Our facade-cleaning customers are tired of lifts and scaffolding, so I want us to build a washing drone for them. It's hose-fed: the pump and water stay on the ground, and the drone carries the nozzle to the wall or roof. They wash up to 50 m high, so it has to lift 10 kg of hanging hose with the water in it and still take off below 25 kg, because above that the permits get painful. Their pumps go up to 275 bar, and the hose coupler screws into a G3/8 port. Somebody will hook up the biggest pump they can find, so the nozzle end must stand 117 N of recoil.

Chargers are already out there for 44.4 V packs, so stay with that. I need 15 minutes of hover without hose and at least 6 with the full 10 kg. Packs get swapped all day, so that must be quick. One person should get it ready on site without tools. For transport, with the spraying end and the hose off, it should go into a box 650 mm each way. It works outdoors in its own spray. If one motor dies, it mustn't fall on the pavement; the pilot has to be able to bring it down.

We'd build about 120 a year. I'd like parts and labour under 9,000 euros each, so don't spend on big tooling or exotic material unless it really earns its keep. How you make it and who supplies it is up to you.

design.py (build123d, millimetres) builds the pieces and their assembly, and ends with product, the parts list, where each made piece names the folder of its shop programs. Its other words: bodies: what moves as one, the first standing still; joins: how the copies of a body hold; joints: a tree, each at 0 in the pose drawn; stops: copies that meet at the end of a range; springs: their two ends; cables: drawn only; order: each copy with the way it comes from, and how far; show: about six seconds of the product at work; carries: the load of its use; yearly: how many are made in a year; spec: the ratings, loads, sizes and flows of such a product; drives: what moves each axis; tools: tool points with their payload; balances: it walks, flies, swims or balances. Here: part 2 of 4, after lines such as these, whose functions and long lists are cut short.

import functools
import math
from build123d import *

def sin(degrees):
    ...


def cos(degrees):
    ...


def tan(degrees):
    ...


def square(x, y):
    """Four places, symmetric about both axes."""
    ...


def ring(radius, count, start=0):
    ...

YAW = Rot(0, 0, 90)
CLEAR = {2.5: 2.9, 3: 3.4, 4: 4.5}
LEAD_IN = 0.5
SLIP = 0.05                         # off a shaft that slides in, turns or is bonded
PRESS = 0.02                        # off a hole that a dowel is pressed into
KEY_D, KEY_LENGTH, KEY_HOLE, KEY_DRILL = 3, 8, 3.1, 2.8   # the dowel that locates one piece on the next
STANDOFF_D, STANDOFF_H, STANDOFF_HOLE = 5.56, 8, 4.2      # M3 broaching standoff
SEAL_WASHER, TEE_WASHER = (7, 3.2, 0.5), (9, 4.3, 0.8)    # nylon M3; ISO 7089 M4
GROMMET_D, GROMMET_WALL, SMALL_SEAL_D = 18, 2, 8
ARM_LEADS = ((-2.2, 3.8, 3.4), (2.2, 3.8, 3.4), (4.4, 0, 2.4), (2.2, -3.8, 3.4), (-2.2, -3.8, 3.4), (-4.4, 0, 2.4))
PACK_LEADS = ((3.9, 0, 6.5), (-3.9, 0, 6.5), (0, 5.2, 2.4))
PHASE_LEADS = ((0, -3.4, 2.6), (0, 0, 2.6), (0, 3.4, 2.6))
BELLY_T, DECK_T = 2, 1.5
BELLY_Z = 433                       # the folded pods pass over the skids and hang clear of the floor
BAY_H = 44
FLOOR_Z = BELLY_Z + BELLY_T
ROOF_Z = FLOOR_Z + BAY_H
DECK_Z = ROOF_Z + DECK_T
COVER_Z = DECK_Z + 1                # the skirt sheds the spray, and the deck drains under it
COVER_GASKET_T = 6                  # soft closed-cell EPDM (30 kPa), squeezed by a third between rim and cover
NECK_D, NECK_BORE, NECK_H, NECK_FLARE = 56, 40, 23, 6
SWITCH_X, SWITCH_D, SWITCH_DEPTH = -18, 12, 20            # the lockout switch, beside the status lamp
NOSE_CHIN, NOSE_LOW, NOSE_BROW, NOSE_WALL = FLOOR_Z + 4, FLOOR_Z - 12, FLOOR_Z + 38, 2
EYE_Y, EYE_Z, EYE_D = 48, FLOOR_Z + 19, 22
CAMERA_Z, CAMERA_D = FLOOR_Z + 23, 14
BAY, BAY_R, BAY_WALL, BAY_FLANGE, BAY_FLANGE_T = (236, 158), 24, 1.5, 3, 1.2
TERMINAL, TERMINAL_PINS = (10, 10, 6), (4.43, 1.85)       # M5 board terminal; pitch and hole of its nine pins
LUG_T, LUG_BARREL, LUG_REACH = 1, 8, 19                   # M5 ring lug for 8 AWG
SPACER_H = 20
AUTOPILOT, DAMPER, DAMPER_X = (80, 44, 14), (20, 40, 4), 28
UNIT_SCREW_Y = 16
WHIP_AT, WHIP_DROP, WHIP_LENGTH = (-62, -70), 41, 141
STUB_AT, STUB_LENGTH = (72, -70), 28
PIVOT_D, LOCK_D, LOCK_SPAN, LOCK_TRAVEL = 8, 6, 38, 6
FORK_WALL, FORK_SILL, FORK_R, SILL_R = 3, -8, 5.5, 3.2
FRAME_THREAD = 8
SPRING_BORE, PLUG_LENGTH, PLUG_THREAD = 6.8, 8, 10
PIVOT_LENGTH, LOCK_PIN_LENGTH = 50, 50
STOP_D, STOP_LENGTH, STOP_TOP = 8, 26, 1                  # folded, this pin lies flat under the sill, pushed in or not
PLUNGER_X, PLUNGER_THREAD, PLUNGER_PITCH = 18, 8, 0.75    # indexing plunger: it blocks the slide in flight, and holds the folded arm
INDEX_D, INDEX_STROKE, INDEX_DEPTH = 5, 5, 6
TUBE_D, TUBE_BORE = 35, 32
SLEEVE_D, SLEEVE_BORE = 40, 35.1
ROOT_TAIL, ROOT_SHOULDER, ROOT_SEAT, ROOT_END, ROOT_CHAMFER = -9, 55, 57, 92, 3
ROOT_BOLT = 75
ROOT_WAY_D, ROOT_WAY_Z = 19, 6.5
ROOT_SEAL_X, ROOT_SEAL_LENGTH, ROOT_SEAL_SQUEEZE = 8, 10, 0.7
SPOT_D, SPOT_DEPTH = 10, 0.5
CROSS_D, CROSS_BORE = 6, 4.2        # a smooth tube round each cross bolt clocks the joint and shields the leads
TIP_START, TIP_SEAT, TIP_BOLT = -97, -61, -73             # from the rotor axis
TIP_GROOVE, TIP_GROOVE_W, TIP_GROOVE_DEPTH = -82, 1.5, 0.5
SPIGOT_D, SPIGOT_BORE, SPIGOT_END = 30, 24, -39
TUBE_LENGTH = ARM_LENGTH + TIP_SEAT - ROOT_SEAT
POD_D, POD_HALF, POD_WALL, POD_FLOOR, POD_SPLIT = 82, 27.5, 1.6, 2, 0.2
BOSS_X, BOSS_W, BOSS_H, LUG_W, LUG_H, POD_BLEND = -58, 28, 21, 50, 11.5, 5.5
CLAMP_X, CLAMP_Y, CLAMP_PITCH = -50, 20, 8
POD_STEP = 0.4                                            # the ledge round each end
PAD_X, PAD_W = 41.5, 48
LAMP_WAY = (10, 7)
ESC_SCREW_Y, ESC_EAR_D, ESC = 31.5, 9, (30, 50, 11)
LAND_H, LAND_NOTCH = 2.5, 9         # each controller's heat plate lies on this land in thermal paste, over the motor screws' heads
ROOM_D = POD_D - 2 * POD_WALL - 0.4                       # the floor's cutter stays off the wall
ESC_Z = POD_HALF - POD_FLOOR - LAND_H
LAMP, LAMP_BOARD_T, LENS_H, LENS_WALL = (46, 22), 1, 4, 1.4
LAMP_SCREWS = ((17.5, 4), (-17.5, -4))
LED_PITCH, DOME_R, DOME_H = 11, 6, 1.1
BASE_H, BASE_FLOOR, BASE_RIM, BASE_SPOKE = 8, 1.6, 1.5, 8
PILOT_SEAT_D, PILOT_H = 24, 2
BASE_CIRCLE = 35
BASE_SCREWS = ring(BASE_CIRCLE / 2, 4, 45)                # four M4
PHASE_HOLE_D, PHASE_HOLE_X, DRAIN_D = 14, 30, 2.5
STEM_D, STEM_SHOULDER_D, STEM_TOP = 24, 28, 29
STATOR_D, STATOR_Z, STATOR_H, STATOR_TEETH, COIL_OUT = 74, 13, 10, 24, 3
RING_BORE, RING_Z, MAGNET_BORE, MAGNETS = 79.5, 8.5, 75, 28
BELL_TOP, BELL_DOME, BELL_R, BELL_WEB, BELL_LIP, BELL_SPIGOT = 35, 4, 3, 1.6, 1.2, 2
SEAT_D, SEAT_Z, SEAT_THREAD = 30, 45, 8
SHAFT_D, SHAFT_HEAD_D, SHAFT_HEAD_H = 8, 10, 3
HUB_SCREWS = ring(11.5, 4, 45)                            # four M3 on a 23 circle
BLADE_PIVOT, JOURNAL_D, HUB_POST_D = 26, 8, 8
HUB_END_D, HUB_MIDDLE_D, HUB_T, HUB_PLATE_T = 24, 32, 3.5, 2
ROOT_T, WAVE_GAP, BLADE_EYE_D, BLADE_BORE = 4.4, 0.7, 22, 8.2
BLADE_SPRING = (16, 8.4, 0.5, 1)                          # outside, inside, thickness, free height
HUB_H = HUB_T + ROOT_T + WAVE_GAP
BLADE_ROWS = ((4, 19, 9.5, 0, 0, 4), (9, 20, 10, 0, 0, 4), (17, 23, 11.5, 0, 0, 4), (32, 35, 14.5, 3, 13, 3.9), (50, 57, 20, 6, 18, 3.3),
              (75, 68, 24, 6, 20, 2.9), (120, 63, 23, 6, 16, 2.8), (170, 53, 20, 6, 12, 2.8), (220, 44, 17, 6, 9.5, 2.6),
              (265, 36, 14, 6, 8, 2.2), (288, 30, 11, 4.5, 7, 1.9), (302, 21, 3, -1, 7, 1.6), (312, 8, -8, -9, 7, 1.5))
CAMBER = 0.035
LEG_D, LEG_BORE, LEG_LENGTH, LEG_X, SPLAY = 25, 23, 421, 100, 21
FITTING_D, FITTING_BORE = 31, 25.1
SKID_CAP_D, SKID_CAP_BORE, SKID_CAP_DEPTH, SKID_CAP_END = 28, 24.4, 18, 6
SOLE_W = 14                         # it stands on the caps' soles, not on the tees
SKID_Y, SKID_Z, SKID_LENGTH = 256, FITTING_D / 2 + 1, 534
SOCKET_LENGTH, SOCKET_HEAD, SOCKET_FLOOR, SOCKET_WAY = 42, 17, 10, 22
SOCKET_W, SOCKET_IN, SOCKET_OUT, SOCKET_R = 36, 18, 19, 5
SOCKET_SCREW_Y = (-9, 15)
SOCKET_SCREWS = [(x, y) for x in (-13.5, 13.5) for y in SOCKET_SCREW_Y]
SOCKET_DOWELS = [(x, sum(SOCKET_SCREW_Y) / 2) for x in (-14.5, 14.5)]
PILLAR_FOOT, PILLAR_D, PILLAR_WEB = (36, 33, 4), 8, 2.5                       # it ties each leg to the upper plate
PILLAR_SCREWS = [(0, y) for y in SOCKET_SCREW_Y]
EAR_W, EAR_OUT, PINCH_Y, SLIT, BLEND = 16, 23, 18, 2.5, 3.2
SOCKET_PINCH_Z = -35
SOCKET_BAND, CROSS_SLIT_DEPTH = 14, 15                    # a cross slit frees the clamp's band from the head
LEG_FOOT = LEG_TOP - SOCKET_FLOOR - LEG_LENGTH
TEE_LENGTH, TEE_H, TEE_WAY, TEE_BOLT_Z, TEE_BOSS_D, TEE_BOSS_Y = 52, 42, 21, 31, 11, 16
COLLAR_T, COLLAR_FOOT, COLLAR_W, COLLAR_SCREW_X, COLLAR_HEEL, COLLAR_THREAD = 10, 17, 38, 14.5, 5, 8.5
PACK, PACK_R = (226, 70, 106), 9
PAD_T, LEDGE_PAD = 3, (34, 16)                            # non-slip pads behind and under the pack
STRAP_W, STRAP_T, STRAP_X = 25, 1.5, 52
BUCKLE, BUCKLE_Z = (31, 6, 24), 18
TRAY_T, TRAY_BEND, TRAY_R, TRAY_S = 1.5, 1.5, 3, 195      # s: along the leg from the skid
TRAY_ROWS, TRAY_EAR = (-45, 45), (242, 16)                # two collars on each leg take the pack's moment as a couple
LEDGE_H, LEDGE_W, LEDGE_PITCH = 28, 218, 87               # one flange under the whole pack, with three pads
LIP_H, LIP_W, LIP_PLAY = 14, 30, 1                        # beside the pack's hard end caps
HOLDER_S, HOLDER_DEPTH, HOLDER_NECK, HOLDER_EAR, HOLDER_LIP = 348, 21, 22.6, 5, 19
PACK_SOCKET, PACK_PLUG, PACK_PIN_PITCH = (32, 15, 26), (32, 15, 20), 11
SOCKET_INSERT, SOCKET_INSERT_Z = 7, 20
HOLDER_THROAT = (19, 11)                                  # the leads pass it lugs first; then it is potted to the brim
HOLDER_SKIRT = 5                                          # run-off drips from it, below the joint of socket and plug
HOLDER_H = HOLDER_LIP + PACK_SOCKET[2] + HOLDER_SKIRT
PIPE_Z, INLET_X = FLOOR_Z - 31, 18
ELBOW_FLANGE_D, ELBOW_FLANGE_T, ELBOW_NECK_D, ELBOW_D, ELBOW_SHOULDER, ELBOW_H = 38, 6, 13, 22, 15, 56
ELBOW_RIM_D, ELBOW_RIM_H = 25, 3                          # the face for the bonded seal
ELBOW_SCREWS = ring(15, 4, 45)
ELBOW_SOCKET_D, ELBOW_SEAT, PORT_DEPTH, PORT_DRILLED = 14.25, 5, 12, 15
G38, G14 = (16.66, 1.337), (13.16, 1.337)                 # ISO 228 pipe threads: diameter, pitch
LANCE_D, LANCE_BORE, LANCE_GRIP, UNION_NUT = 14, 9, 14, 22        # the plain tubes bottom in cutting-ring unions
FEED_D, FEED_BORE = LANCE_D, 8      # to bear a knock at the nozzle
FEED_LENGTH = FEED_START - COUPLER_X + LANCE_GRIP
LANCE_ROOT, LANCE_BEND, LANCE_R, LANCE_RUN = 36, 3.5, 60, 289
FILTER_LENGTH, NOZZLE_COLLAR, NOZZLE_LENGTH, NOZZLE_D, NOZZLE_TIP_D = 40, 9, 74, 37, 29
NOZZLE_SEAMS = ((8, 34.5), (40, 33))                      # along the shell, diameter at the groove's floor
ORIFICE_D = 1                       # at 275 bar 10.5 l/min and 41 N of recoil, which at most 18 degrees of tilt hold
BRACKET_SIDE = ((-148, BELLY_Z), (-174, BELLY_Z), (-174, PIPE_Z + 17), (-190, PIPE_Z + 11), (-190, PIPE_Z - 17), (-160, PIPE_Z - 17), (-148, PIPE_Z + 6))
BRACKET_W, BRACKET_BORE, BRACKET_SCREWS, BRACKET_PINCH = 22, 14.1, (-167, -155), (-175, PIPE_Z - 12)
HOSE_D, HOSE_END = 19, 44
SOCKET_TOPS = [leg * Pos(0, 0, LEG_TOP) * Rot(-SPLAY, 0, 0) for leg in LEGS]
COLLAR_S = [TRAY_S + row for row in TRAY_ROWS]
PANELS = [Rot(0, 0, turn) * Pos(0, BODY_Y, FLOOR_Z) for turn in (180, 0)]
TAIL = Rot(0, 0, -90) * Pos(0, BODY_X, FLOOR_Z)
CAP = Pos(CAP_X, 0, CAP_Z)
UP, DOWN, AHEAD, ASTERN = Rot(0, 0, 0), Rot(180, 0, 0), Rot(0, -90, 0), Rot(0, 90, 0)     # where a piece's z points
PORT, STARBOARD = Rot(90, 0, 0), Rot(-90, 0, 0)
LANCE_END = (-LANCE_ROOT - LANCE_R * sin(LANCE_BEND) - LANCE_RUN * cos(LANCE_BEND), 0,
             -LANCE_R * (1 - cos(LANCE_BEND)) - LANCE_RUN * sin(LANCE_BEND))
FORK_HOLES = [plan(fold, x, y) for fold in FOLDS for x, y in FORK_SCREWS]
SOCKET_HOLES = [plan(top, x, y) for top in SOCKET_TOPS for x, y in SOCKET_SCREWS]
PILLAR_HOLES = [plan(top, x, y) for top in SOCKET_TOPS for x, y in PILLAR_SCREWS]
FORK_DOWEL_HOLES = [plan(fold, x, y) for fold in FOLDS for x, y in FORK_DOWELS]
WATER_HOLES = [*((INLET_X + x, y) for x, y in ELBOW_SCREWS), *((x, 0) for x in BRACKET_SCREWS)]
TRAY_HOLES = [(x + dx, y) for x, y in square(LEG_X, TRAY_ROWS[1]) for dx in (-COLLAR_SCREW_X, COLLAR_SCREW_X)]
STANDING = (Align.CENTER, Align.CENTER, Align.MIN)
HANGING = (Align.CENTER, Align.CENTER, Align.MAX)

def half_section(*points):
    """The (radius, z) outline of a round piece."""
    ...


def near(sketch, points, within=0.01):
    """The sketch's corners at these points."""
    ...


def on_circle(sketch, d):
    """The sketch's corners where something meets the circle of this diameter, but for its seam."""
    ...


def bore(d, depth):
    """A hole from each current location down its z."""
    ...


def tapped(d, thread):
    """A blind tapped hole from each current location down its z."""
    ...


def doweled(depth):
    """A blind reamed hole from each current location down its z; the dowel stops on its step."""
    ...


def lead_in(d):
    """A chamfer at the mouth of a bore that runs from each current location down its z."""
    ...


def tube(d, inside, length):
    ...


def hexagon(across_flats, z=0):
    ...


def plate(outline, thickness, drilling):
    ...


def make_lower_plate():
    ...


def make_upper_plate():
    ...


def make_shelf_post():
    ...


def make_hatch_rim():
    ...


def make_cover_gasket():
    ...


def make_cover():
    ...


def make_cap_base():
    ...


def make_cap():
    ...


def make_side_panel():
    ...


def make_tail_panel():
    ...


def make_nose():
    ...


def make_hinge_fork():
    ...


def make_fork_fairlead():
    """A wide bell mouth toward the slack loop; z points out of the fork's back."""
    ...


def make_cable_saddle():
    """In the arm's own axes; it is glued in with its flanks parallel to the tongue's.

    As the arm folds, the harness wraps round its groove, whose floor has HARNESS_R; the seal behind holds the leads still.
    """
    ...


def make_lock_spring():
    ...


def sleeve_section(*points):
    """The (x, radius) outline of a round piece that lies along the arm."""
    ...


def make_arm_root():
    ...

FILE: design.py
def make_tip_sleeve():
    """A web at the spigot's end carries the harness's seal."""
    r, inner, spigot, hole, web = SLEEVE_D / 2, SLEEVE_BORE / 2, SPIGOT_D / 2, SPIGOT_BORE / 2, SPIGOT_END - BAY_WALL
    with BuildPart() as sleeve:
        revolve(sleeve_section((TIP_START, inner + LEAD_IN), (TIP_START + LEAD_IN, inner), (TIP_SEAT, inner), (TIP_SEAT, hole), (web, hole),
                               (web, GROMMET_D / 2), (SPIGOT_END, GROMMET_D / 2),
                               (SPIGOT_END, spigot - LEAD_IN), (SPIGOT_END - LEAD_IN, spigot), (BOSS_X - POD_SPLIT, spigot), (BOSS_X - POD_SPLIT, r),
                               (TIP_START + LEAD_IN, r), (TIP_START, r - LEAD_IN)), Axis.X)
        add(Pos(TIP_GROOVE, 0, 0) * ASTERN * tube(2 * SLEEVE_D, SLEEVE_D - 2 * TIP_GROOVE_DEPTH, TIP_GROOVE_W), mode=Mode.SUBTRACT)
        with Locations(Pos(TIP_BOLT, 0, r), Pos(TIP_BOLT, 0, -r) * DOWN):
            bore(SPOT_D, SPOT_DEPTH)
            bore(CROSS_D, r)
        with Locations((CLAMP_X, 0, r)):
            bore(KEY_HOLE, SLEEVE_D)
    return sleeve.part


# ================================================================ pod
SEAT_DEPTH = 23


def shell_outline(boss_w, pad):
    """The cup with the clamp's boss of this width, and the lamp's pad."""
    with BuildSketch() as outline:
        Circle(POD_D / 2)
        Rectangle(-BOSS_X, boss_w, align=(Align.MAX, Align.CENTER))
        if pad:
            Rectangle(PAD_X, PAD_W, align=(Align.MIN, Align.CENTER))
        fillet(on_circle(outline, POD_D), POD_BLEND)
        fillet([v for v in outline.vertices() if min(abs(v.X - BOSS_X), abs(v.X - PAD_X)) < 0.01], 2)
    return outline.sketch


def shell_room():
    """The floor beside the controller's land, which runs from wall to wall and has a notch for each motor screw."""
    with BuildSketch() as room:
        Circle(ROOM_D / 2)
        Rectangle(ESC[0], POD_D, mode=Mode.SUBTRACT)
        fillet(on_circle(room, ROOM_D), POD_BLEND)
        for x, y in BASE_SCREWS:
            with Locations((x + math.copysign(LAND_NOTCH / 2, x), y)):
                SlotCenterToCenter(LAND_NOTCH, LAND_NOTCH)
    return room.sketch


def make_pod_shell():
    """Half of a pod; two clamp the tip sleeve between them."""
    with BuildPart() as shell:
        extrude(Pos(0, 0, POD_SPLIT) * shell_outline(LUG_W, True), LUG_H - POD_SPLIT)
        extrude(Pos(0, 0, LUG_H) * shell_outline(BOSS_W, False), BOSS_H - LUG_H)
        with Locations((0, 0, BOSS_H)):
            Cylinder(POD_D / 2 - POD_STEP, POD_HALF - BOSS_H, align=STANDING)
        Cylinder(POD_D / 2 - POD_WALL, ESC_Z, align=STANDING, mode=Mode.SUBTRACT)
        extrude(shell_room(), POD_HALF - POD_FLOOR, mode=Mode.SUBTRACT)
        with Locations(Pos(BOSS_X, 0, 0) * AHEAD):
            bore(SPIGOT_D, SEAT_DEPTH)
        with Locations((POD_D / 2, 0)):
            Box(LAMP_WAY[0], *LAMP_WAY, mode=Mode.SUBTRACT)
        for d, places in SHELL_DRILLING:
            with Locations(*[(x, y, POD_HALF) for x, y in places]):
                bore(d, POD_HALF)
        with Locations(Pos(PAD_X, *LAMP_SCREWS[0]) * ASTERN):
            bore(2.5, 10)
    return shell.part


CLAMP_HOLES = [(CLAMP_X + side * CLAMP_PITCH / 2, side * CLAMP_Y) for side in (-1, 1)]
CLAMP_THREADS = [(x, -y) for x, y in CLAMP_HOLES]         # for the other shell's screws
SHELL_DRILLING = ((PILOT_SEAT_D, [(0, 0)]), (PHASE_HOLE_D, [(PHASE_HOLE_X, 0)]), (CLEAR[4], BASE_SCREWS + CLAMP_HOLES),
                  (4, CLAMP_THREADS), (3, ring(ESC_SCREW_Y, 2, 90)), (KEY_D - PRESS, [(CLAMP_X, 0)]))


def make_lamp_board():
    with BuildPart() as board:
        with BuildSketch():
            SlotOverall(*LAMP)
            with Locations(*LAMP_SCREWS):
                Circle(1.35, mode=Mode.SUBTRACT)
        extrude(amount=LAMP_BOARD_T)
    return board.part


def lens_room():
    with BuildPart() as room:
        with BuildSketch():
            SlotOverall(LAMP[0] - 2 * LENS_WALL, LAMP[1] - 2 * LENS_WALL)
            with Locations(*LAMP_SCREWS):
                Circle(3, mode=Mode.SUBTRACT)
        extrude(amount=LENS_H - LENS_WALL, taper=1.5)
        with Locations(*LAMP_SCREWS):
            Cone(CLEAR[2.5] / 2 + 0.07, CLEAR[2.5] / 2, LENS_H, align=STANDING)
    return room.part


def make_lamp_lens():
    """A low dome stands over each LED."""
    dome = split(Pos(0, 0, DOME_H - DOME_R) * Sphere(DOME_R), Plane.XY)
    with BuildPart() as lens:
        with BuildSketch():
            SlotOverall(*LAMP)
        extrude(amount=LENS_H, taper=2)
        fillet(lens.edges().group_by(Axis.Z)[-1], 1)
        with Locations((0, 0, LENS_H)), GridLocations(LED_PITCH, 0, 3, 1):
            add(dome)
        add(lens_room(), mode=Mode.SUBTRACT)
    return lens.part


# ================================================================ motor: a bought unit, its bearings left undrawn
def base_dish():
    """The room between the rim and the hub, which has a spoke for each screw."""
    with BuildSketch() as dish:
        Circle(POD_D / 2 - BASE_RIM)
        Circle(STEM_SHOULDER_D / 2, mode=Mode.SUBTRACT)
        for turn in (45, 135):
            SlotCenterToCenter(BASE_CIRCLE, BASE_SPOKE, rotation=turn, mode=Mode.SUBTRACT)
        fillet(on_circle(dish, STEM_SHOULDER_D), POD_BLEND)
    return dish.sketch


def make_motor_base():
    pilot, hole, recess = (PILOT_SEAT_D - SLIP) / 2, (SHAFT_D + SLIP) / 2, SHAFT_HEAD_D / 2 + 1
    with BuildPart() as base:
        revolve(half_section((recess, -PILOT_H), (pilot - LEAD_IN, -PILOT_H), (pilot, LEAD_IN - PILOT_H), (pilot, 0), (POD_D / 2, 0), (POD_D / 2, BASE_H),
                             (STEM_SHOULDER_D / 2, BASE_H), (STEM_SHOULDER_D / 2, STATOR_Z), (STEM_D / 2, STATOR_Z), (STEM_D / 2, STEM_TOP - SLIP),
                             (hole, STEM_TOP - SLIP), (hole, PILOT_H), (recess, PILOT_H)), Axis.Z)
        extrude(Pos(0, 0, BASE_FLOOR) * base_dish(), BASE_H, mode=Mode.SUBTRACT)
        for d, places in ((PHASE_HOLE_D, [(PHASE_HOLE_X, 0)]), (4, BASE_SCREWS)):
            with Locations(*[(x, y, BASE_H) for x, y in places]):
                bore(d, BASE_H)
        with PolarLocations(POD_D / 2, 2), Locations((0, 0, BASE_FLOOR + DRAIN_D / 2)):
            Box(3 * BASE_RIM, 2 * DRAIN_D, DRAIN_D, mode=Mode.SUBTRACT)
    return base.part


def make_motor_bell():
    """A closed, domed cap on its shaft, with two drains that empty the lower one."""
    r, spigot, shaft, head = POD_D / 2, RING_BORE / 2, SHAFT_D / 2, (SHAFT_HEAD_D - SLIP) / 2
    low, top, crown = STEM_TOP - BELL_SPIGOT, SEAT_Z + SHAFT_HEAD_H, BELL_TOP + BELL_DOME
    with BuildPart() as bell:
        with BuildSketch(Plane.XZ) as section:
            Polygon((0, 0), (head, 0), (head, PILOT_H - SLIP), (shaft, PILOT_H - SLIP), (shaft, STEM_TOP), (SHAFT_D, STEM_TOP), (SHAFT_D, BELL_TOP),
                    (spigot - BELL_LIP, BELL_TOP - BELL_WEB), (spigot - BELL_LIP, low), (spigot, low), (spigot, STEM_TOP), (r, STEM_TOP), (r, BELL_TOP),
                    (SEAT_D / 2, crown), (SEAT_D / 2, SEAT_Z), (head, SEAT_Z), (head, top - LEAD_IN), (head - LEAD_IN, top), (0, top), align=None)
            fillet(near(section, [(r, BELL_TOP)]), BELL_R)
        revolve(axis=Axis.Z)
        with Locations(*[(x, y, SEAT_Z) for x, y in HUB_SCREWS]):
            bore(3, SEAT_THREAD)
        with PolarLocations(r - 2 * DRAIN_D, 2), Locations((0, 0, crown)):
            bore(DRAIN_D, 2 * BELL_DOME)
    return bell.part


def make_stator():
    """Laminated star with a coil on each tooth."""
    with BuildPart() as stator:
        with BuildSketch():
            Circle(22)
            Circle(STEM_D / 2, mode=Mode.SUBTRACT)
            with PolarLocations(0, STATOR_TEETH):
                Polygon((21, -1.5), (35, -1.5), (35, -3.6), (38, -3.6), (38, 3.6), (35, 3.6), (35, 1.5), (21, 1.5), align=None)
            Circle(STATOR_D / 2, mode=Mode.INTERSECT)
        extrude(amount=STATOR_H)
        with BuildSketch(Plane.XY.offset(-COIL_OUT)), PolarLocations(0, STATOR_TEETH):
            Polygon((23, -2.6), (34.5, -4), (34.5, 4), (23, 2.6), align=None)
        extrude(amount=STATOR_H + 2 * COIL_OUT)
    return stator.part


def make_magnet_ring():
    with BuildPart() as rotor:
        add(tube(POD_D, RING_BORE, STEM_TOP - RING_Z))
        with BuildSketch(Plane.XY.offset(STATOR_Z - RING_Z - 1)), PolarLocations(MAGNET_BORE / 2, MAGNETS):
            Rectangle((RING_BORE - MAGNET_BORE) / 2 + 0.5, 6.5, align=(Align.MIN, Align.CENTER))
        extrude(amount=STATOR_H + 2)
    return rotor.part


def make_speed_controller():
    """A potted board on a heat plate with two ears."""
    with BuildPart() as unit:
        Box(*ESC, align=HANGING)
        with BuildSketch():
            SlotCenterToCenter(2 * ESC_SCREW_Y, ESC_EAR_D, rotation=90)
            with Locations(*ring(ESC_SCREW_Y, 2, 90)):
                Circle(CLEAR[3] / 2, mode=Mode.SUBTRACT)
        extrude(amount=-2)
    return unit.part


# ================================================================ propeller
def hub_outline():
    with BuildSketch() as outline:
        SlotCenterToCenter(2 * BLADE_PIVOT, HUB_END_D)
        Circle(HUB_MIDDLE_D / 2)
        fillet(on_circle(outline, HUB_MIDDLE_D), 8)
    return outline.sketch


def hub_posts():
    with BuildSketch() as posts:
        with Locations(*HUB_SCREWS):
            Circle(HUB_POST_D / 2)
        with Locations(*ring(BLADE_PIVOT, 2)):
            Circle(JOURNAL_D / 2)
    return posts.sketch


def make_prop_hub():
    with BuildPart() as hub:
        extrude(hub_outline(), HUB_T)
        extrude(hub_posts(), HUB_H)
        for d, places in ((SHAFT_HEAD_D, [(0, 0)]), (CLEAR[3], HUB_SCREWS), (4, ring(BLADE_PIVOT, 2))):
            with Locations(*[(x, y, HUB_H) for x, y in places]):
                bore(d, HUB_H)
    return hub.part


def make_hub_plate():
    return plate(hub_outline(), HUB_PLATE_T, {SHAFT_HEAD_D: [(0, 0)], CLEAR[3]: HUB_SCREWS, CLEAR[4]: ring(BLADE_PIVOT, 2)})


def blade_stations():
    """The blade's rows, and one between each two, on a smooth curve through them."""
    rows = [BLADE_ROWS[0], *BLADE_ROWS, BLADE_ROWS[-1]]
    out = []
    for a, b, c, d in zip(rows, rows[1:], rows[2:], rows[3:]):
        bow = [((c[i] - a[i]) / (c[0] - a[0]) - (d[i] - b[i]) / (d[0] - b[0])) * (c[0] - b[0]) / 8 for i in range(6)]
        out += [b, [(p + q) / 2 + k * (p != q) for p, q, k in zip(b, c, bow)]]
    return [*out, rows[-1]]


def camber_point(row, share):
    """The mean line at a share of the chord behind the leading edge."""
    x, chord, y, z, pitch, _ = row
    arch = 4 * CAMBER * chord * share * (1 - share) * min(max(pitch, 0) / 7, 1)
    return Vector(x, y - share * chord * cos(pitch), z - share * chord * sin(pitch) + arch)


@functools.cache
def make_blade_ccw():
    with BuildPart() as part:
        sections = []
        for row in blade_stations():
            points = [camber_point(row, (1 - cos(a)) / 2) + Vector(0, 0, row[5] / 2 * sin(a) * (1 + 0.3 * cos(a)) / 1.04) for a in range(-90, 270, 18)]
            sections.append(Face(Wire([Edge.make_spline(points, periodic=True, parameters=list(range(len(points) + 1)))])))
        loft(sections)
        rim, half = BLADE_EYE_D / 2, ROOT_T / 2
        revolve(half_section((0, -half), (rim - half * tan(2), -half), (rim, 0), (rim - half * tan(2), half), (0, half)), Axis.Z)
        Cylinder(BLADE_BORE / 2, ROOT_T, mode=Mode.SUBTRACT)
    return part.part


def make_blade_cw():
    with BuildPart() as part:
        add(mirror(make_blade_ccw(), Plane.XZ, mode=Mode.PRIVATE))
    return part.part


# ================================================================ legs and packs
def clamp_outline(foot=False):
    """A ring round the leg with ears for a pinch screw; the collar has a foot opposite."""
    with BuildSketch() as outline:
        Circle(FITTING_D / 2)
        Rectangle(EAR_W, EAR_OUT, align=(Align.CENTER, Align.MAX))
        if foot:
            with Locations((0, COLLAR_FOOT)):
                Rectangle(COLLAR_W, COLLAR_FOOT - COLLAR_HEEL, align=(Align.CENTER, Align.MAX))
        fillet(on_circle(outline, FITTING_D), BLEND)
        fillet(outline.vertices().group_by(Axis.Y)[0], 1)
    return outline.sketch


def socket_head():
    with BuildSketch() as head:
        with Locations((0, (SOCKET_OUT - SOCKET_IN) / 2)):
            RectangleRounded(SOCKET_W, SOCKET_IN + SOCKET_OUT, SOCKET_R)
    return head.sketch


def pinch_hole(z):
    """Clear in the near ear, tapped in the far one."""
    with Locations(Pos(EAR_W / 2, -PINCH_Y, z) * ASTERN):
        bore(4, EAR_W)
        bore(CLEAR[4], EAR_W / 2)


def make_leg_socket():
    """z runs along the leg; the top face slants to lie under the plate."""
    top = Plane(Rot(-SPLAY, 0, 0))
    with BuildPart() as socket:
        extrude(Pos(0, 0, -SOCKET_HEAD) * socket_head(), 2 * SOCKET_HEAD)
        split(bisect_by=top, keep=Keep.BOTTOM)
        extrude(Pos(0, 0, -SOCKET_LENGTH) * clamp_outline(), SOCKET_LENGTH - SOCKET_HEAD)
        with Locations(Pos(0, 0, -SOCKET_LENGTH) * DOWN):
            bore(FITTING_BORE, SOCKET_LENGTH - SOCKET_FLOOR)
            lead_in(FITTING_BORE)
            bore(SOCKET_WAY, 2 * SOCKET_LENGTH)
        with Locations((0, -EAR_OUT, -SOCKET_LENGTH)):
            Box(SLIT, EAR_OUT, SOCKET_BAND, align=(Align.CENTER, Align.MIN, Align.MIN), mode=Mode.SUBTRACT)
        with Locations((0, -EAR_OUT, SOCKET_BAND - SOCKET_LENGTH)):
            Box(FITTING_D, CROSS_SLIT_DEPTH, SLIT, align=(Align.CENTER, Align.MIN, Align.MIN), mode=Mode.SUBTRACT)
        pinch_hole(SOCKET_PINCH_Z)
        with Locations(top):
            with Locations(*SOCKET_SCREWS):
                tapped(4, FRAME_THREAD)
            with Locations(*SOCKET_DOWELS):
                doweled(KEY_LENGTH / 2)
    return socket.part


def pillar_foot():
    with BuildSketch() as foot, Locations((0, sum(SOCKET_SCREW_Y) / 2)):
        RectangleRounded(*PILLAR_FOOT[:2], 4)
    return foot.sketch


def pillar_web():
    with BuildSketch() as web:
        with Locations(*PILLAR_SCREWS):
            Circle(PILLAR_D / 2)
        with Locations(PILLAR_SCREWS[0]):
            Rectangle(PILLAR_WEB, SOCKET_SCREW_Y[1] - SOCKET_SCREW_Y[0], align=(Align.CENTER, Align.MIN))
        fillet([v for v in web.vertices() if abs(abs(v.X) - PILLAR_WEB / 2) < 0.01], FORK_R)
    return web.sketch


def make_leg_pillar():
    """It stands on the lower plate over a leg's socket, and passes a landing's moment to both plates as shear."""
    with BuildPart() as pillar:
        add(plate(pillar_foot(), PILLAR_FOOT[2], {CLEAR[4]: SOCKET_SCREWS, KEY_HOLE: SOCKET_DOWELS}))
        extrude(pillar_web(), BAY_H)
        with Locations(*[(x, y, BAY_H) for x, y in PILLAR_SCREWS]):
            tapped(4, FRAME_THREAD)
    return pillar.part


def make_leg_collar():
    with BuildPart() as collar:
        extrude(clamp_outline(True), COLLAR_T / 2, both=True)
        with Locations(Pos(0, 0, COLLAR_T / 2), Pos(0, 0, -COLLAR_T / 2) * DOWN):
            bore(FITTING_BORE, COLLAR_T)
            lead_in(FITTING_BORE)
        with Locations(Pos(0, COLLAR_FOOT, 0) * STARBOARD):
            bore(KEY_D - PRESS, COLLAR_FOOT)
        Box(SLIT, EAR_OUT, COLLAR_T, align=(Align.CENTER, Align.MAX, Align.CENTER), mode=Mode.SUBTRACT)
        pinch_hole(0)
        with Locations(*[Pos(x, COLLAR_FOOT, 0) * STARBOARD for x in (-COLLAR_SCREW_X, COLLAR_SCREW_X)]):
            tapped(3, COLLAR_THREAD)
    return collar.part


def tee_cores():
    """The tee's three bores, each with half a degree of draft: two along the skid, one up the leg."""
    def core(place, length):
        return place * Cone(FITTING_BORE / 2, FITTING_BORE / 2 + length * tan(0.5), length, align=STANDING, mode=Mode.PRIVATE)
    leg = core(Pos(0, 0, LEG_FOOT), TEE_H - LEG_FOOT) + Cone(TEE_WAY / 2 - 0.2, TEE_WAY / 2, LEG_FOOT, align=STANDING, mode=Mode.PRIVATE)
    return core(AHEAD, TEE_LENGTH / 2), core(ASTERN, TEE_LENGTH / 2), leg


def tee_body():
    with BuildPart() as body:
        Cylinder(FITTING_D / 2, TEE_LENGTH, rotation=(0, 90, 0))
        Cylinder(FITTING_D / 2 - 0.2, TEE_H, align=STANDING)
        with Locations(*[Pos(0, 0, TEE_BOLT_Z) * side for side in (PORT, STARBOARD)]):
            Cone(TEE_BOSS_D / 2 + 0.5, TEE_BOSS_D / 2, TEE_BOSS_Y, align=STANDING)
    return body.part


def make_skid_tee():
    cores = tee_cores()
    with BuildPart() as tee:
        add(tee_body())
        for core in cores:
            add(core, mode=Mode.SUBTRACT)
        with Locations(Pos(0, TEE_BOSS_Y, TEE_BOLT_Z) * STARBOARD):
            bore(CLEAR[4], 2 * TEE_BOSS_Y)
        with Locations(Pos(0, FITTING_D / 2, 0) * STARBOARD):
            bore(KEY_D + SLIP, FITTING_D / 2)
    return tee.part


LEDGE_Y, LIP_X = PACK[2] / 2 + PAD_T - TRAY_BEND, PACK[0] / 2 + LIP_PLAY - TRAY_BEND      # where the bends start
# the tray's flanges: the middle of each bend's start with y outward, width, height
LIPS = [(Pos(side * LIP_X, 0) * Rot(0, 0, -90 * side), LIP_W, LIP_H) for side in (-1, 1)]
TRAY_FLANGES = [*LIPS, (Pos(0, LEDGE_Y), LEDGE_W, LEDGE_H)]
LEDGE_PADS = [Pos(i * LEDGE_PITCH, LEDGE_Y + TRAY_BEND, LEDGE_H - LEDGE_PAD[1] / 2) * PORT for i in (-1, 0, 1)]


def tray_outline():
    """The flat back: y runs down the leg. Its edge stands back from the bends, as their relief."""
    with BuildSketch() as outline:
        Rectangle(2 * (LIP_X - TRAY_BEND), 2 * TRAY_ROWS[1])
        with Locations(*[(0, y) for y in TRAY_ROWS]):
            Rectangle(*TRAY_EAR)
        fillet(outline.vertices(), TRAY_R)
        for place, width, _ in TRAY_FLANGES:
            with Locations(place):
                Rectangle(width, 2 * TRAY_BEND, align=(Align.CENTER, Align.MAX))
        with Locations(*TRAY_HOLES):
            Circle(CLEAR[3] / 2, mode=Mode.SUBTRACT)
    return outline.sketch


def tray_flange(width, height):
    outer = TRAY_BEND + TRAY_T
    with BuildPart() as flange:
        with BuildSketch(Plane.YZ):
            with Locations((0, outer)):
                Circle(outer)
                Circle(TRAY_BEND, mode=Mode.SUBTRACT)
                Rectangle(outer, outer, align=(Align.MIN, Align.MAX), mode=Mode.INTERSECT)
            with Locations((TRAY_BEND, outer)):
                Rectangle(TRAY_T, height - outer, align=Align.MIN)
        extrude(amount=width / 2, both=True)
        fillet(flange.edges().filter_by(Axis.Y).group_by(Axis.Z)[-1], TRAY_R)
    return flange.part


def make_pack_tray():
    """The pack stands on its ledge, between two lips, with the straps open."""
    with BuildPart() as tray:
        extrude(tray_outline(), TRAY_T)
        for place, width, height in TRAY_FLANGES:
            add(place * tray_flange(width, height))
    return tray.part


def make_pack_pad():
    with BuildPart() as pad:
        with BuildSketch():
            RectangleRounded(PACK[0] - PACK_R, PACK[2] - 2 * PACK_R, TRAY_R)
            with Locations(*square(LEG_X - COLLAR_SCREW_X, TRAY_ROWS[1])):
                Circle(4, mode=Mode.SUBTRACT)       # clear of the screws' heads
        extrude(amount=PAD_T)
    return pad.part


def make_ledge_pad():
    with BuildPart() as pad:
        with BuildSketch():
            RectangleRounded(*LEDGE_PAD, TRAY_R)
        extrude(amount=PAD_T)
    return pad.part


def make_plug_holder():
    """The socket goes in from below up to the lip, and a screw from outside takes the plug's pull."""
    neck, box = HOLDER_NECK / 2, COLLAR_W / 2
    shoulder = -COLLAR_T + 1
    with BuildPart() as holder:
        with BuildSketch(Plane.XZ):
            Polygon((-neck, 0), (-neck, shoulder), (-box, shoulder - box + neck), (-box, -HOLDER_H),
                    (box, -HOLDER_H), (box, shoulder - box + neck), (neck, shoulder), (neck, 0), align=None)
        extrude(amount=-HOLDER_DEPTH)
        fillet(holder.edges().filter_by(Axis.Z).group_by(Axis.Z)[0].group_by(Axis.Y)[-1], 2)
        Box(COLLAR_W, HOLDER_EAR, HOLDER_LIP, align=(Align.CENTER, Align.MIN, Align.MAX))
        with Locations((0, HOLDER_DEPTH / 2)):
            Box(*HOLDER_THROAT, HOLDER_H, align=HANGING, mode=Mode.SUBTRACT)
        with Locations((0, HOLDER_DEPTH / 2, -HOLDER_LIP)):
            Box(PACK_SOCKET[0] + 0.5, PACK_SOCKET[1] + 0.5, HOLDER_H, align=HANGING, mode=Mode.SUBTRACT)
        with Locations(*[Pos(x, HOLDER_EAR, -COLLAR_T / 2) * STARBOARD for x in (-COLLAR_SCREW_X, COLLAR_SCREW_X)], SOCKET_SCREW):
            bore(CLEAR[3], HOLDER_EAR)
    return holder.part


SOCKET_SCREW = Pos(0, HOLDER_DEPTH, SOCKET_INSERT_Z + HOLDER_SKIRT - HOLDER_H) * STARBOARD
LEAD_END = Pos(0, (HOLDER_DEPTH + 0.5) / 2, HOLDER_SKIRT - HOLDER_H)
SOCKET_PINS = [(pole * PACK_PIN_PITCH / 2, up / 2) for pole, (_, up, _) in zip((1, -1, 0), PACK_LEADS)]


def make_socket_potting():
    """Resin over the socket's terminations and round its leads; on the leg its top slopes, and sheds the water."""
    with BuildPart() as potting:
        with Locations((0, HOLDER_DEPTH / 2)):
            Box(*HOLDER_THROAT, HOLDER_LIP, align=HANGING)
        for (x, y), (_, _, d) in zip(SOCKET_PINS, PACK_LEADS):
            with Locations((x, LEAD_END.position.Y + y)):
                bore(d, HOLDER_LIP)
    return potting.part


def make_pack_socket():
    """A panel socket with an M3 insert behind its contacts."""
    with BuildPart() as socket:
        Box(*PACK_SOCKET, align=STANDING)
        with Locations(Pos(0, PACK_SOCKET[1] / 2, SOCKET_INSERT_Z) * STARBOARD):
            bore(3, SOCKET_INSERT)
    return socket.part


def carbon_tube(d, inside, length, holes):
    """Roll-wrapped stock, cut to length and drilled through its fittings; holes: along it, from which side, diameter, depth."""
    with BuildPart() as part:
        add(tube(d, inside, length))
        for z, side, hole, depth in holes:
            with Locations(Pos(0, 0, z) * side * Pos(0, 0, d / 2)):
                bore(hole, depth)
    return part.part


def make_skid_cap():
    """z runs outward along the skid; the sole lies toward -y."""
    with BuildPart() as cap:
        with Locations((0, 0, -SKID_CAP_DEPTH)):
            Cylinder(SKID_CAP_D / 2, SKID_CAP_DEPTH + SKID_CAP_END, align=STANDING)
        fillet(cap.edges().sort_by(Axis.Z)[-1], SKID_CAP_END)
        with BuildSketch():
            RectangleRounded(SOLE_W, SKID_Z, 2, align=(Align.CENTER, Align.MAX))
        extrude(amount=-SKID_CAP_DEPTH)
        bore(SKID_CAP_BORE, SKID_CAP_DEPTH)
    return cap.part


def make_pack():
    """Shrink-wrapped cells between two end caps with sunk faces."""
    length, depth, height = PACK
    with BuildPart() as pack:
        with BuildSketch(Plane.YZ), Locations((0, depth / 2)):
            RectangleRounded(height, depth, PACK_R)
        extrude(amount=length / 2, both=True)
        fillet(pack.edges().group_by(Axis.X)[0] + pack.edges().group_by(Axis.X)[-1], 3)
        for end in (-1, 1):
            with BuildSketch(Plane.YZ.offset(end * length / 2)), Locations((0, depth / 2)):
                RectangleRounded(height - 14, depth - 14, PACK_R + 3)
            extrude(amount=1.2, both=True, mode=Mode.SUBTRACT)
            with BuildSketch(Plane.YZ.offset(end * (length / 2 - 14))), Locations((0, depth / 2)):
                RectangleRounded(height + 2, depth + 2, PACK_R)
                RectangleRounded(height - 1.6, depth - 1.6, PACK_R - 0.8, mode=Mode.SUBTRACT)
            extrude(amount=0.6, both=True, mode=Mode.SUBTRACT)
    return pack.part

def make_pack_strap():
    """Hook-and-loop webbing round the pack, the tray and its ledge; the buckle stands on top, with a slot between its two bars."""
    _, depth, height = PACK
    back, under, top = -TRAY_T - PAD_T, height / 2 + PAD_T + TRAY_T, -height / 2
    with BuildPart() as strap:
        for grow, mode in ((STRAP_T, Mode.ADD), (0, Mode.SUBTRACT)):
            with BuildSketch(Plane.YZ) as loop:
                Polygon((top - grow, back - grow), (under + grow, back - grow), (under + grow, back + LEDGE_H), (grow - top, depth - 2 * PACK_R),
                        (grow - top, depth + grow), (top - grow, depth + grow), align=None)
                fillet(loop.vertices().group_by(Axis.Y)[-1], PACK_R + grow)
                fillet(near(loop, [(under + grow, back - grow)]), TRAY_BEND + TRAY_T + grow)
            extrude(amount=STRAP_W / 2, both=True, mode=mode)
        with BuildSketch(Plane.YZ), Locations((top - STRAP_T - BUCKLE[1] / 2 + 0.5, BUCKLE_Z)):
            RectangleRounded(*BUCKLE[1:], 2)
        extrude(amount=BUCKLE[0] / 2, both=True)
        with Locations((0, top - 2 * STRAP_T, BUCKLE_Z)):
            Box(STRAP_W + 1, BUCKLE[1], BUCKLE[2] / 2, align=(Align.CENTER, Align.MAX, Align.CENTER), mode=Mode.SUBTRACT)
    return strap.part


# ================================================================ water
ELBOW_PORT_Z = PIPE_Z - BELLY_Z
G38_DRILL = 15.25


def make_inlet_elbow():
    """G3/8 below for the hose coupler, a weld socket ahead for the feed pipe; its flange carries the hanging hose."""
    with BuildPart() as elbow:
        revolve(half_section((0, 0), (0, -ELBOW_H), (ELBOW_RIM_D / 2, -ELBOW_H), (ELBOW_RIM_D / 2, ELBOW_RIM_H - ELBOW_H),
                             (ELBOW_D / 2, ELBOW_RIM_H - ELBOW_H), (ELBOW_D / 2, -ELBOW_SHOULDER),
                             (ELBOW_NECK_D / 2, -ELBOW_SHOULDER), (ELBOW_NECK_D / 2, -ELBOW_FLANGE_T), (ELBOW_FLANGE_D / 2, -ELBOW_FLANGE_T),
                             (ELBOW_FLANGE_D / 2, 0)), Axis.Z)
        with Locations(Pos(0, 0, -ELBOW_H) * DOWN):
            bore(G38[0], PORT_DEPTH)
            bore(G38_DRILL, PORT_DRILLED)
            bore(FEED_BORE, ELBOW_H + ELBOW_PORT_Z + FEED_D / 2)
        with Locations(Pos(-ELBOW_D / 2, 0, ELBOW_PORT_Z) * AHEAD):
            bore(ELBOW_SOCKET_D, ELBOW_D / 2 - ELBOW_SEAT)
            bore(FEED_BORE, ELBOW_D / 2)
        with Locations(*ELBOW_SCREWS):
            bore(4, ELBOW_FLANGE_T)
    return elbow.part


def make_feed_pipe():
    with BuildPart() as pipe:
        add(tube(FEED_D, FEED_BORE, FEED_LENGTH))
        chamfer(pipe.edges().filter_by(GeomType.CIRCLE).group_by(SortBy.RADIUS)[-1], LEAD_IN)
    return pipe.part


def make_lance():
    with BuildPart() as lance:
        with BuildLine(Plane.XZ):
            Line((0, 0), (-LANCE_ROOT, 0))
            JernArc((-LANCE_ROOT, 0), (-1, 0), LANCE_R, LANCE_BEND)
            Line((-LANCE_ROOT - LANCE_R * sin(LANCE_BEND), -LANCE_R * (1 - cos(LANCE_BEND))), LANCE_END[::2])
        with BuildSketch(Plane.YZ):
            Circle(LANCE_D / 2)
            Circle(LANCE_BORE / 2, mode=Mode.SUBTRACT)
        sweep()
    return lance.part


def bracket_side():
    with BuildSketch(Plane.XZ) as side:
        Polygon(*BRACKET_SIDE, align=None)
        fillet(near(side, BRACKET_SIDE[2:]), BLEND)
    return side.sketch


def make_pipe_bracket():
    front, low = BRACKET_SIDE[4]
    with BuildPart() as bracket:
        extrude(bracket_side(), BRACKET_W / 2, both=True)
        with Locations(Pos(front, 0, PIPE_Z) * AHEAD):
            bore(BRACKET_BORE, 50)
        with Locations((front, 0, low)):
            Box(50, SLIT, PIPE_Z - low, align=(Align.MIN, Align.CENTER, Align.MIN), mode=Mode.SUBTRACT)
        with Locations(Pos(BRACKET_PINCH[0], -BRACKET_W / 2, BRACKET_PINCH[1]) * PORT):
            bore(4, BRACKET_W)
            bore(CLEAR[4], BRACKET_W / 2)
        with Locations(*[(x, 0, BELLY_Z) for x in BRACKET_SCREWS]):
            tapped(4, FRAME_THREAD)
    return bracket.part


def coupler_socket(length, d, flats, thread_d, thread_length, nose_d, male=False):
    """The ball-lock half of a quick coupler: a hexagon on a male thread, or a union nut round a tube; then the grooved sliding sleeve."""
    with BuildPart() as socket:
        extrude(hexagon(flats), 12)
        with Locations((0, 0, 12)):
            Cylinder(d / 2 - 3, 5, align=STANDING)
        with Locations((0, 0, 17)):
            Cylinder(d / 2, length - 17, align=STANDING)
        chamfer(socket.edges().sort_by(Axis.Z)[-1], 1)
        for z in range(21, length - 3, 5):
            add(Pos(0, 0, z) * tube(d + 1, d - 1.4, 1.5), mode=Mode.SUBTRACT)
        if male:
            Cylinder(thread_d / 2, thread_length, align=HANGING)
        else:
            extrude(hexagon(19, 13), 3.5)
            Cylinder(thread_d / 2, thread_length, align=STANDING, mode=Mode.SUBTRACT)
        with Locations((0, 0, length)):
            bore(nose_d, 18)
            bore(nose_d / 2 + 1, length + thread_length)
        add(Pos(0, 0, length - 6) * tube(nose_d + 1, nose_d - 1.2, 3))      # the ring of locking balls
    return socket.part


def coupler_nipple(nose_d, flats, length, tail_d, tail_length):
    """The plug half, from the socket's mouth: its tail is a male thread or ferrule, or if negative a union nut round a tube."""
    with BuildPart() as nipple:
        with Locations((0, 0, -18)):
            Cylinder(nose_d / 2, 20, align=STANDING)
        add(Pos(0, 0, -6) * tube(nose_d + 1, nose_d - 1.2, 3), mode=Mode.SUBTRACT)
        extrude(hexagon(flats, 2), length - 2)
        with Locations((0, 0, length)):
            if tail_length > 0:
                Cylinder(tail_d / 2, tail_length, align=STANDING)
            else:
                extrude(hexagon(UNION_NUT, length), -12)
                bore(tail_d, -tail_length)
        Cylinder(nose_d / 4 + 0.5, 4 * HOSE_END, mode=Mode.SUBTRACT)
    return nipple.part


def make_nozzle_body():
    """Hexagonal filter housing, collar and swirl chamber of the rotating-jet nozzle."""
    start, end = FILTER_LENGTH + NOZZLE_COLLAR, FILTER_LENGTH + NOZZLE_COLLAR + NOZZLE_LENGTH - 4
    with BuildPart() as body:
        extrude(hexagon(19), FILTER_LENGTH)
        revolve(half_section((0, FILTER_LENGTH), (11, FILTER_LENGTH), (14.5, FILTER_LENGTH + 4), (14.5, start), (12, start), (12, start + 30), (7, end), (0, end)), Axis.Z)
        revolve(half_section((0, 0), (G14[0] / 2, 0), (G14[0] / 2, 11), (5.5, 11), (5.5, start), (10, start + 2), (10, start + 29), (4, end - 4),
                             (ORIFICE_D / 2, end - 2), (ORIFICE_D / 2, end), (0, end)), Axis.Z, mode=Mode.SUBTRACT)
    return body.part


def make_nozzle_shell():
    with BuildPart() as shell:
        revolve(half_section((12, 0), (NOZZLE_D / 2 - 3, 0), (NOZZLE_D / 2 - 0.5, 5), (NOZZLE_D / 2, 28), (NOZZLE_TIP_D / 2, NOZZLE_LENGTH - 1.5),
                             (NOZZLE_TIP_D / 2 - 1.5, NOZZLE_LENGTH), (9, NOZZLE_LENGTH), (5, NOZZLE_LENGTH - 4), (7, NOZZLE_LENGTH - 4), (12, 30)), Axis.Z)
        with PolarLocations(NOZZLE_D / 2 + 1.2, 8), Locations(Pos(0, 0, 32) * Rot(0, -5, 0)):
            Cylinder(2.6, 36, align=STANDING, mode=Mode.SUBTRACT)
        for z, d in NOZZLE_SEAMS:
            add(Pos(0, 0, z) * tube(2 * NOZZLE_D, d, 1), mode=Mode.SUBTRACT)
    return shell.part


# ================================================================ bought units
def unit(size, screws=True):
    """An electronic unit in its case, with two M3 holes below and ribs on top."""
    with BuildPart() as case:
        with BuildSketch():
            RectangleRounded(*size[:2], 3)
        extrude(amount=size[2])
        if screws:
            with Locations(*[Pos(0, y) * DOWN for y in (-UNIT_SCREW_Y, UNIT_SCREW_Y)]):
                bore(3, 8)
            with Locations((0, 0, size[2])), GridLocations(6, 0, int(size[0] // 6) - 2, 1):
                Box(3, size[1] - 10, 3, align=HANGING, mode=Mode.SUBTRACT)
    return case.part


def block(*size):
    with BuildPart() as part:
        Box(*size, align=STANDING)
    return part.part


def plug_pair(width, height, inside, outside):
    """A socket on the board with its keyed plug in it, lying along x over the board's edge."""
    with BuildPart() as pair:
        with Locations((-inside, 0)):
            Box(inside + outside, width, height, align=(Align.MIN, Align.CENTER, Align.MIN))
        chamfer(pair.edges().filter_by(Axis.X).group_by(Axis.Y)[-1], height / 4)
        with Locations((outside / 2, 0, height)):
            Box(0.8, width, 0.6, align=HANGING, mode=Mode.SUBTRACT)
    return pair.part


def round_unit(*points):
    with BuildPart() as part:
        revolve(half_section(*points), Axis.Z)
    return part.part


def make_range_sensor():
    r = EYE_D / 2
    return round_unit((0, -28), (r, -28), (r, 0), (r + 1.5, 0), (r + 1.5, 2), (r - 1, 2.5), (r - 2, 1.5), (r / 2, 3), (0, 3.5))


def make_camera():
    with BuildPart() as camera:
        Box(19, 19, 14, align=HANGING)
        Cylinder(CAMERA_D / 2, NOSE_WALL + 1.5, align=STANDING)
        with Locations((0, 0, NOSE_WALL + 1.5)):
            bore(CAMERA_D - 5, 0.8)
    return camera.part


def make_lockout_switch():
    """A sealed push-button; its bezel lies on the panel."""
    r = SWITCH_D / 2
    return round_unit((0, -SWITCH_DEPTH), (r, -SWITCH_DEPTH), (r, 0), (r + 1.5, 0), (r + 1.5, 2), (r - 1.5, 2), (r - 1.5, 3), (0, 3))


def make_whip_antenna():
    with BuildPart() as whip:
        Cylinder(3, 9, align=STANDING)
        Cylinder(5, WHIP_DROP + 4, align=HANGING)
        with Locations(Pos(0, 0, -WHIP_DROP) * ASTERN):
            Cone(3, 2.2, WHIP_LENGTH, align=STANDING)
    return whip.part


def make_stub_antenna():
    return round_unit((0, -STUB_LENGTH), (3.5, -STUB_LENGTH), (5, 3 - STUB_LENGTH), (6, -12), (9, -8), (9, 0), (3, 0), (3, 9), (0, 9))


def make_grommet(d, grip, leads=()):
    """Open, or solid with a hole that closes round each lead; that kind is slit, to go on after the plugs have passed."""
    r, hole = d / 2, 0 if leads else d / 2 - GROMMET_WALL
    with BuildPart() as grommet:
        revolve(half_section((hole, 2), (hole, -grip - 1.5), (r - 0.3, -grip - 1.5), (r + 0.6, -grip), (r, -grip), (r, 0), (r + 2, 0), (r + 1.5, 2)), Axis.Z)
        for x, y, lead in leads:
            with Locations((x, y, 2)):
                bore(lead, grip + 4)
    return grommet.part


def make_vent():
    """A snap-in plug with a membrane that passes air and no water."""
    r = SMALL_SEAL_D / 2
    return round_unit((0, 3), (0, 2), (r - 1.5, 2), (r - 1.5, -BAY_WALL - 2), (r - 0.3, -BAY_WALL - 2), (r + 0.4, -BAY_WALL), (r, -BAY_WALL), (r, 0), (r + 2, 0), (r + 2, 3))


def make_root_seal():
    """A slit rubber plug that closes the cable way round the six leads."""
    with BuildPart() as seal:
        Cylinder(ROOT_WAY_D / 2 + ROOT_SEAL_SQUEEZE, ROOT_SEAL_LENGTH, align=STANDING)
        chamfer(seal.edges().filter_by(GeomType.CIRCLE), 1)
        for x, y, lead in ARM_LEADS:
            with Locations((x, y, ROOT_SEAL_LENGTH)):
                bore(lead, ROOT_SEAL_LENGTH)
    return seal.part


def make_plunger_body():
    """Thread, hexagon and barrel, which has a red band that shows until the pin is home; its spring stays undrawn."""
    with BuildPart() as body:
        Cylinder(PLUNGER_THREAD / 2, INDEX_STROKE, align=HANGING)
        extrude(hexagon(10), 7)
        Cylinder(PLUNGER_THREAD / 2, 13, align=STANDING)
        Cylinder(INDEX_D / 2 + 0.03, 30, mode=Mode.SUBTRACT)
        Cylinder(3.3, INDEX_STROKE + 1.5, align=STANDING, mode=Mode.SUBTRACT)
    return body.part


def make_plunger_pin():
    """Pin, collar and knob; a quarter turn rests it in the pulled position."""
    r, tip = INDEX_D / 2, -2 * INDEX_STROKE
    return round_unit((0, tip), (r - 0.4, tip), (r, tip + 0.4), (r, 0), (3.2, 0), (3.2, 1.5), (r, 1.5), (r, 13.5), (4.2, 13.5), (4.2, 7.5),
                      (5.5, 7.5), (5.5, 11), (8, 14), (8, 16), (6.5, 17.5), (0, 18))


def make_terminal():
    with BuildPart() as terminal:
        Box(*TERMINAL, align=STANDING)
        Cylinder(2.5, TERMINAL[2], align=STANDING, mode=Mode.SUBTRACT)
    return terminal.part


def make_cable_lug():
    with BuildPart() as lug:
        with BuildSketch():
            Circle(TERMINAL[0] / 2)
            Rectangle(LUG_REACH / 2, LUG_BARREL - 1, align=(Align.MIN, Align.CENTER))
            Circle(2.65, mode=Mode.SUBTRACT)
        extrude(amount=LUG_T)
        with Locations(Pos(LUG_REACH, 0, LUG_BARREL / 2) * AHEAD):
            Cylinder(LUG_BARREL / 2, LUG_REACH - LUG_BARREL, align=STANDING)
    return lug.part


def make_blade_spring():
    """A bowed washer at its free height."""
    outside, inside, t, free = BLADE_SPRING
    with BuildPart() as washer:
        with BuildSketch(Plane.XZ):
            with BuildLine():
                for z in (0, t):
                    ThreePointArc((-outside / 2, z), (0, z + free - t), (outside / 2, z))
                for x in (-outside / 2, outside / 2):
                    Line((x, 0), (x, t))
            make_face()
        extrude(amount=outside, both=True)
        Cylinder(outside / 2 - 0.01, 4 * free, mode=Mode.INTERSECT)
        Cylinder(inside / 2, 4 * free, mode=Mode.SUBTRACT)
    return washer.part


def make_led():
    with BuildPart() as led:
        add(round_unit((0, 0), (2.9, 0), (2.9, 1), (2.5, 1), (2.5, 6.1), (1.8, 7.9), (0, 8.6)))
        with Locations((-1.27, 0), (1.27, 0)):
            Box(0.5, 0.5, 4, align=HANGING)
    return led.part


def make_standoff():
    """Its knurled shank broaches itself into the plate."""
    shank = STANDOFF_HOLE / 2 + PRESS
    return round_unit((1.5, -1.5), (shank, -1.5), (shank, 0), (STANDOFF_D / 2, 0), (STANDOFF_D / 2, STANDOFF_H), (1.5, STANDOFF_H))


def make_spacer():
    with BuildPart() as spacer:
        extrude(hexagon(5.5), SPACER_H)
        Cylinder(1.5, 7, align=HANGING)
        with Locations((0, 0, SPACER_H)):
            bore(3, 8)
    return spacer.part


# ================================================================ standard parts
KEY = {2.5: 2, 3: 2.5, 4: 3, 8: 4}


def cap_screw(d, length):
    with BuildPart() as screw:
        Cylinder({2.5: 4.5, 3: 5.5, 4: 7}[d] / 2, d, align=STANDING)
        Cylinder(d / 2, length, align=HANGING)
        extrude(hexagon(KEY[d], d), -0.55 * d, mode=Mode.SUBTRACT)
    return screw.part


def button_screw(d, length):
    r, h = 0.95 * d, 0.55 * d
    with BuildPart() as screw:
        revolve(half_section((0, -length), (d / 2, -length), (d / 2, 0), (r, 0), (r, 0.15 * h), (0.8 * r, 0.65 * h), (0.42 * r, h), (0, h)), Axis.Z)
        extrude(hexagon({2.5: 1.5, 3: 2, 4: 2.5, 5: 3}[d], h), -0.6 * h, mode=Mode.SUBTRACT)
    return screw.part


def set_screw(d, length):
    with BuildPart() as screw:
        Cylinder(d / 2, length, align=HANGING)
        extrude(hexagon(KEY[d]), -3, mode=Mode.SUBTRACT)
    return screw.part


def tapping_screw():
    return round_unit((0, -13), (0.3, -13), (1.45, -10.7), (1.45, 0), (2.75, 0), (2.75, 1.4), (1.8, 2.4), (0, 2.4))


def nut(d, flats, height, collar=0):
    with BuildPart() as part:
        extrude(hexagon(flats), height)
        Cylinder(flats / 2 - 0.2, height + collar, align=STANDING)
        Cylinder(d / 2, height + collar, align=STANDING, mode=Mode.SUBTRACT)
    return part.part


def dowel(d, length):
    c = d / 10
    return round_unit((0, 0), (d / 2 - c, 0), (d / 2, c), (d / 2, length - c), (d / 2 - c, length), (0, length))


SPOT = SLEEVE_D / 2 - SPOT_DEPTH

if __name__ == "__main__":
    frame_screw, pillar_screw, journal_screw, small_screw, post_screw = button_screw(4, 8), button_screw(4, 12), button_screw(4, 10), button_screw(3, 8), tapping_screw()
    controller_screw, clamp_screw, pinch_screw, hub_screw = button_screw(3, 6), cap_screw(4, 20), cap_screw(4, 16), cap_screw(3, 16)
    cross_bolt, tee_bolt, lock_nut, lamp_screw = button_screw(4, 45), button_screw(4, 40), nut(4, 7, 3.2, 1.8), button_screw(2.5, 10)
    terminal_screw, holder_screw, spring_plug, antenna_nut = button_screw(5, 6), button_screw(3, 12), set_screw(8, PLUG_LENGTH), nut(6, 10, 3)
    standoff, spacer, shelf_post, cross_tube = make_standoff(), make_spacer(), make_shelf_post(), tube(CROSS_D - PRESS, CROSS_BORE, 2 * SPOT)
    fairlead, saddle, root_seal, belly_grommet = make_fork_fairlead(), make_cable_saddle(), make_root_seal(), make_grommet(GROMMET_D, BELLY_T)
    harness_seal, pack_seal = make_grommet(GROMMET_D, BAY_WALL, ARM_LEADS), make_grommet(GROMMET_D, BAY_WALL, PACK_LEADS)
    phase_seal = make_grommet(PHASE_HOLE_D, POD_FLOOR + BASE_FLOOR, PHASE_LEADS)
    seal_washer, tee_washer, blade_spring = tube(*SEAL_WASHER), tube(*TEE_WASHER), make_blade_spring()
    pivot, lock_pin, stop_pin, key_pin = dowel(PIVOT_D, PIVOT_LENGTH), dowel(LOCK_D, LOCK_PIN_LENGTH), dowel(STOP_D, STOP_LENGTH), dowel(KEY_D, KEY_LENGTH)
    fork, spring, root, sleeve = make_hinge_fork(), make_lock_spring(), make_arm_root(), make_tip_sleeve()
    plunger_body, plunger_pin = make_plunger_body(), make_plunger_pin()
    arm_tube = carbon_tube(TUBE_D, TUBE_BORE, TUBE_LENGTH, [(ROOT_BOLT - ROOT_SEAT, PORT, CROSS_D, TUBE_D), (TUBE_LENGTH + TIP_BOLT - TIP_SEAT, ASTERN, CROSS_D, TUBE_D)])
    leg_tube = carbon_tube(LEG_D, LEG_BORE, LEG_LENGTH, [(TEE_BOLT_Z - LEG_FOOT, PORT, CLEAR[4], LEG_D),
                                                         *((s - LEG_FOOT, STARBOARD, KEY_HOLE, KEY_LENGTH) for s in (*COLLAR_S, HOLDER_S))])
    skid = carbon_tube(LEG_D, LEG_BORE, SKID_LENGTH, [(SKID_LENGTH / 2 + x, STARBOARD, KEY_HOLE, KEY_LENGTH) for x in (-LEG_X, LEG_X)])
    shell, controller, lamp_board, lens = make_pod_shell(), make_speed_controller(), make_lamp_board(), make_lamp_lens()
    base, stator, magnets, bell = make_motor_base(), make_stator(), make_magnet_ring(), make_motor_bell()
    hub, hub_plate, blade_cw, blade_ccw = make_prop_hub(), make_hub_plate(), make_blade_cw(), make_blade_ccw()
    socket, pillar, collar, tee, skid_cap = make_leg_socket(), make_leg_pillar(), make_leg_collar(), make_skid_tee(), make_skid_cap()
    tray, pack, strap, holder, pack_socket, pack_plug = make_pack_tray(), make_pack(), make_pack_strap(), make_plug_holder(), make_pack_socket(), block(*PACK_PLUG)
    potting, side_panel, pad, ledge_pad, eye, damper = make_socket_potting(), make_side_panel(), make_pack_pad(), make_ledge_pad(), make_range_sensor(), block(*DAMPER)
    xt30, jst, small_jst, terminal, lug = plug_pair(10.2, 5.2, 13, 10), plug_pair(12, 4.3, 5, 4), plug_pair(9.5, 4.3, 5, 4), make_terminal(), make_cable_lug()
    esc_plug, phase_plug, lamp_plug = plug_pair(16, 5.5, 7, 7), plug_pair(13, 5.5, 7, 7), plug_pair(6, 5.5, 7, 7)

    assembly = Compound(children=[
        YAW * Pos(0, 0, BELLY_Z) * make_lower_plate(),  # Lower plate
        YAW * Pos(0, 0, ROOF_Z) * make_upper_plate(),  # Upper plate
        YAW * Pos(0, 0, DECK_Z) * make_hatch_rim(),  # Hatch rim
        YAW * Pos(0, 0, DECK_Z + STANDOFF_H - COVER_GASKET_T) * make_cover_gasket(),  # Cover gasket
        YAW * Pos(0, 0, COVER_Z) * make_cover(),  # Cover
        YAW * CAP * make_cap_base(),  # Cap base
        YAW * CAP * Pos(0, 0, NECK_H) * make_cap(),  # Cap
        *[YAW * place * side_panel for place in PANELS],  # Side panel
        YAW * TAIL * make_tail_panel(),  # Tail panel
        YAW * make_nose(),  # Nose
        *[YAW * Pos(x, y, BELLY_Z) * DOWN * frame_screw for x, y in FORK_HOLES],  # Frame screw
        *[YAW * Pos(x, y, DECK_Z) * frame_screw for x, y in FORK_HOLES + PILLAR_HOLES],  # Frame screw
        *[YAW * Pos(x, y, FLOOR_Z) * frame_screw for x, y in WATER_HOLES],  # Frame screw
        *[YAW * top * Pos(0, 0, BELLY_T) * pillar for top in SOCKET_TOPS],  # Leg pillar
        *[YAW * Pos(x, y, FLOOR_Z + PILLAR_FOOT[2]) * pillar_screw for x, y in SOCKET_HOLES],  # Pillar screw
        *[YAW * Pos(x, y, BELLY_Z) * key_pin for x, y in FORK_DOWEL_HOLES],  # Fork dowel
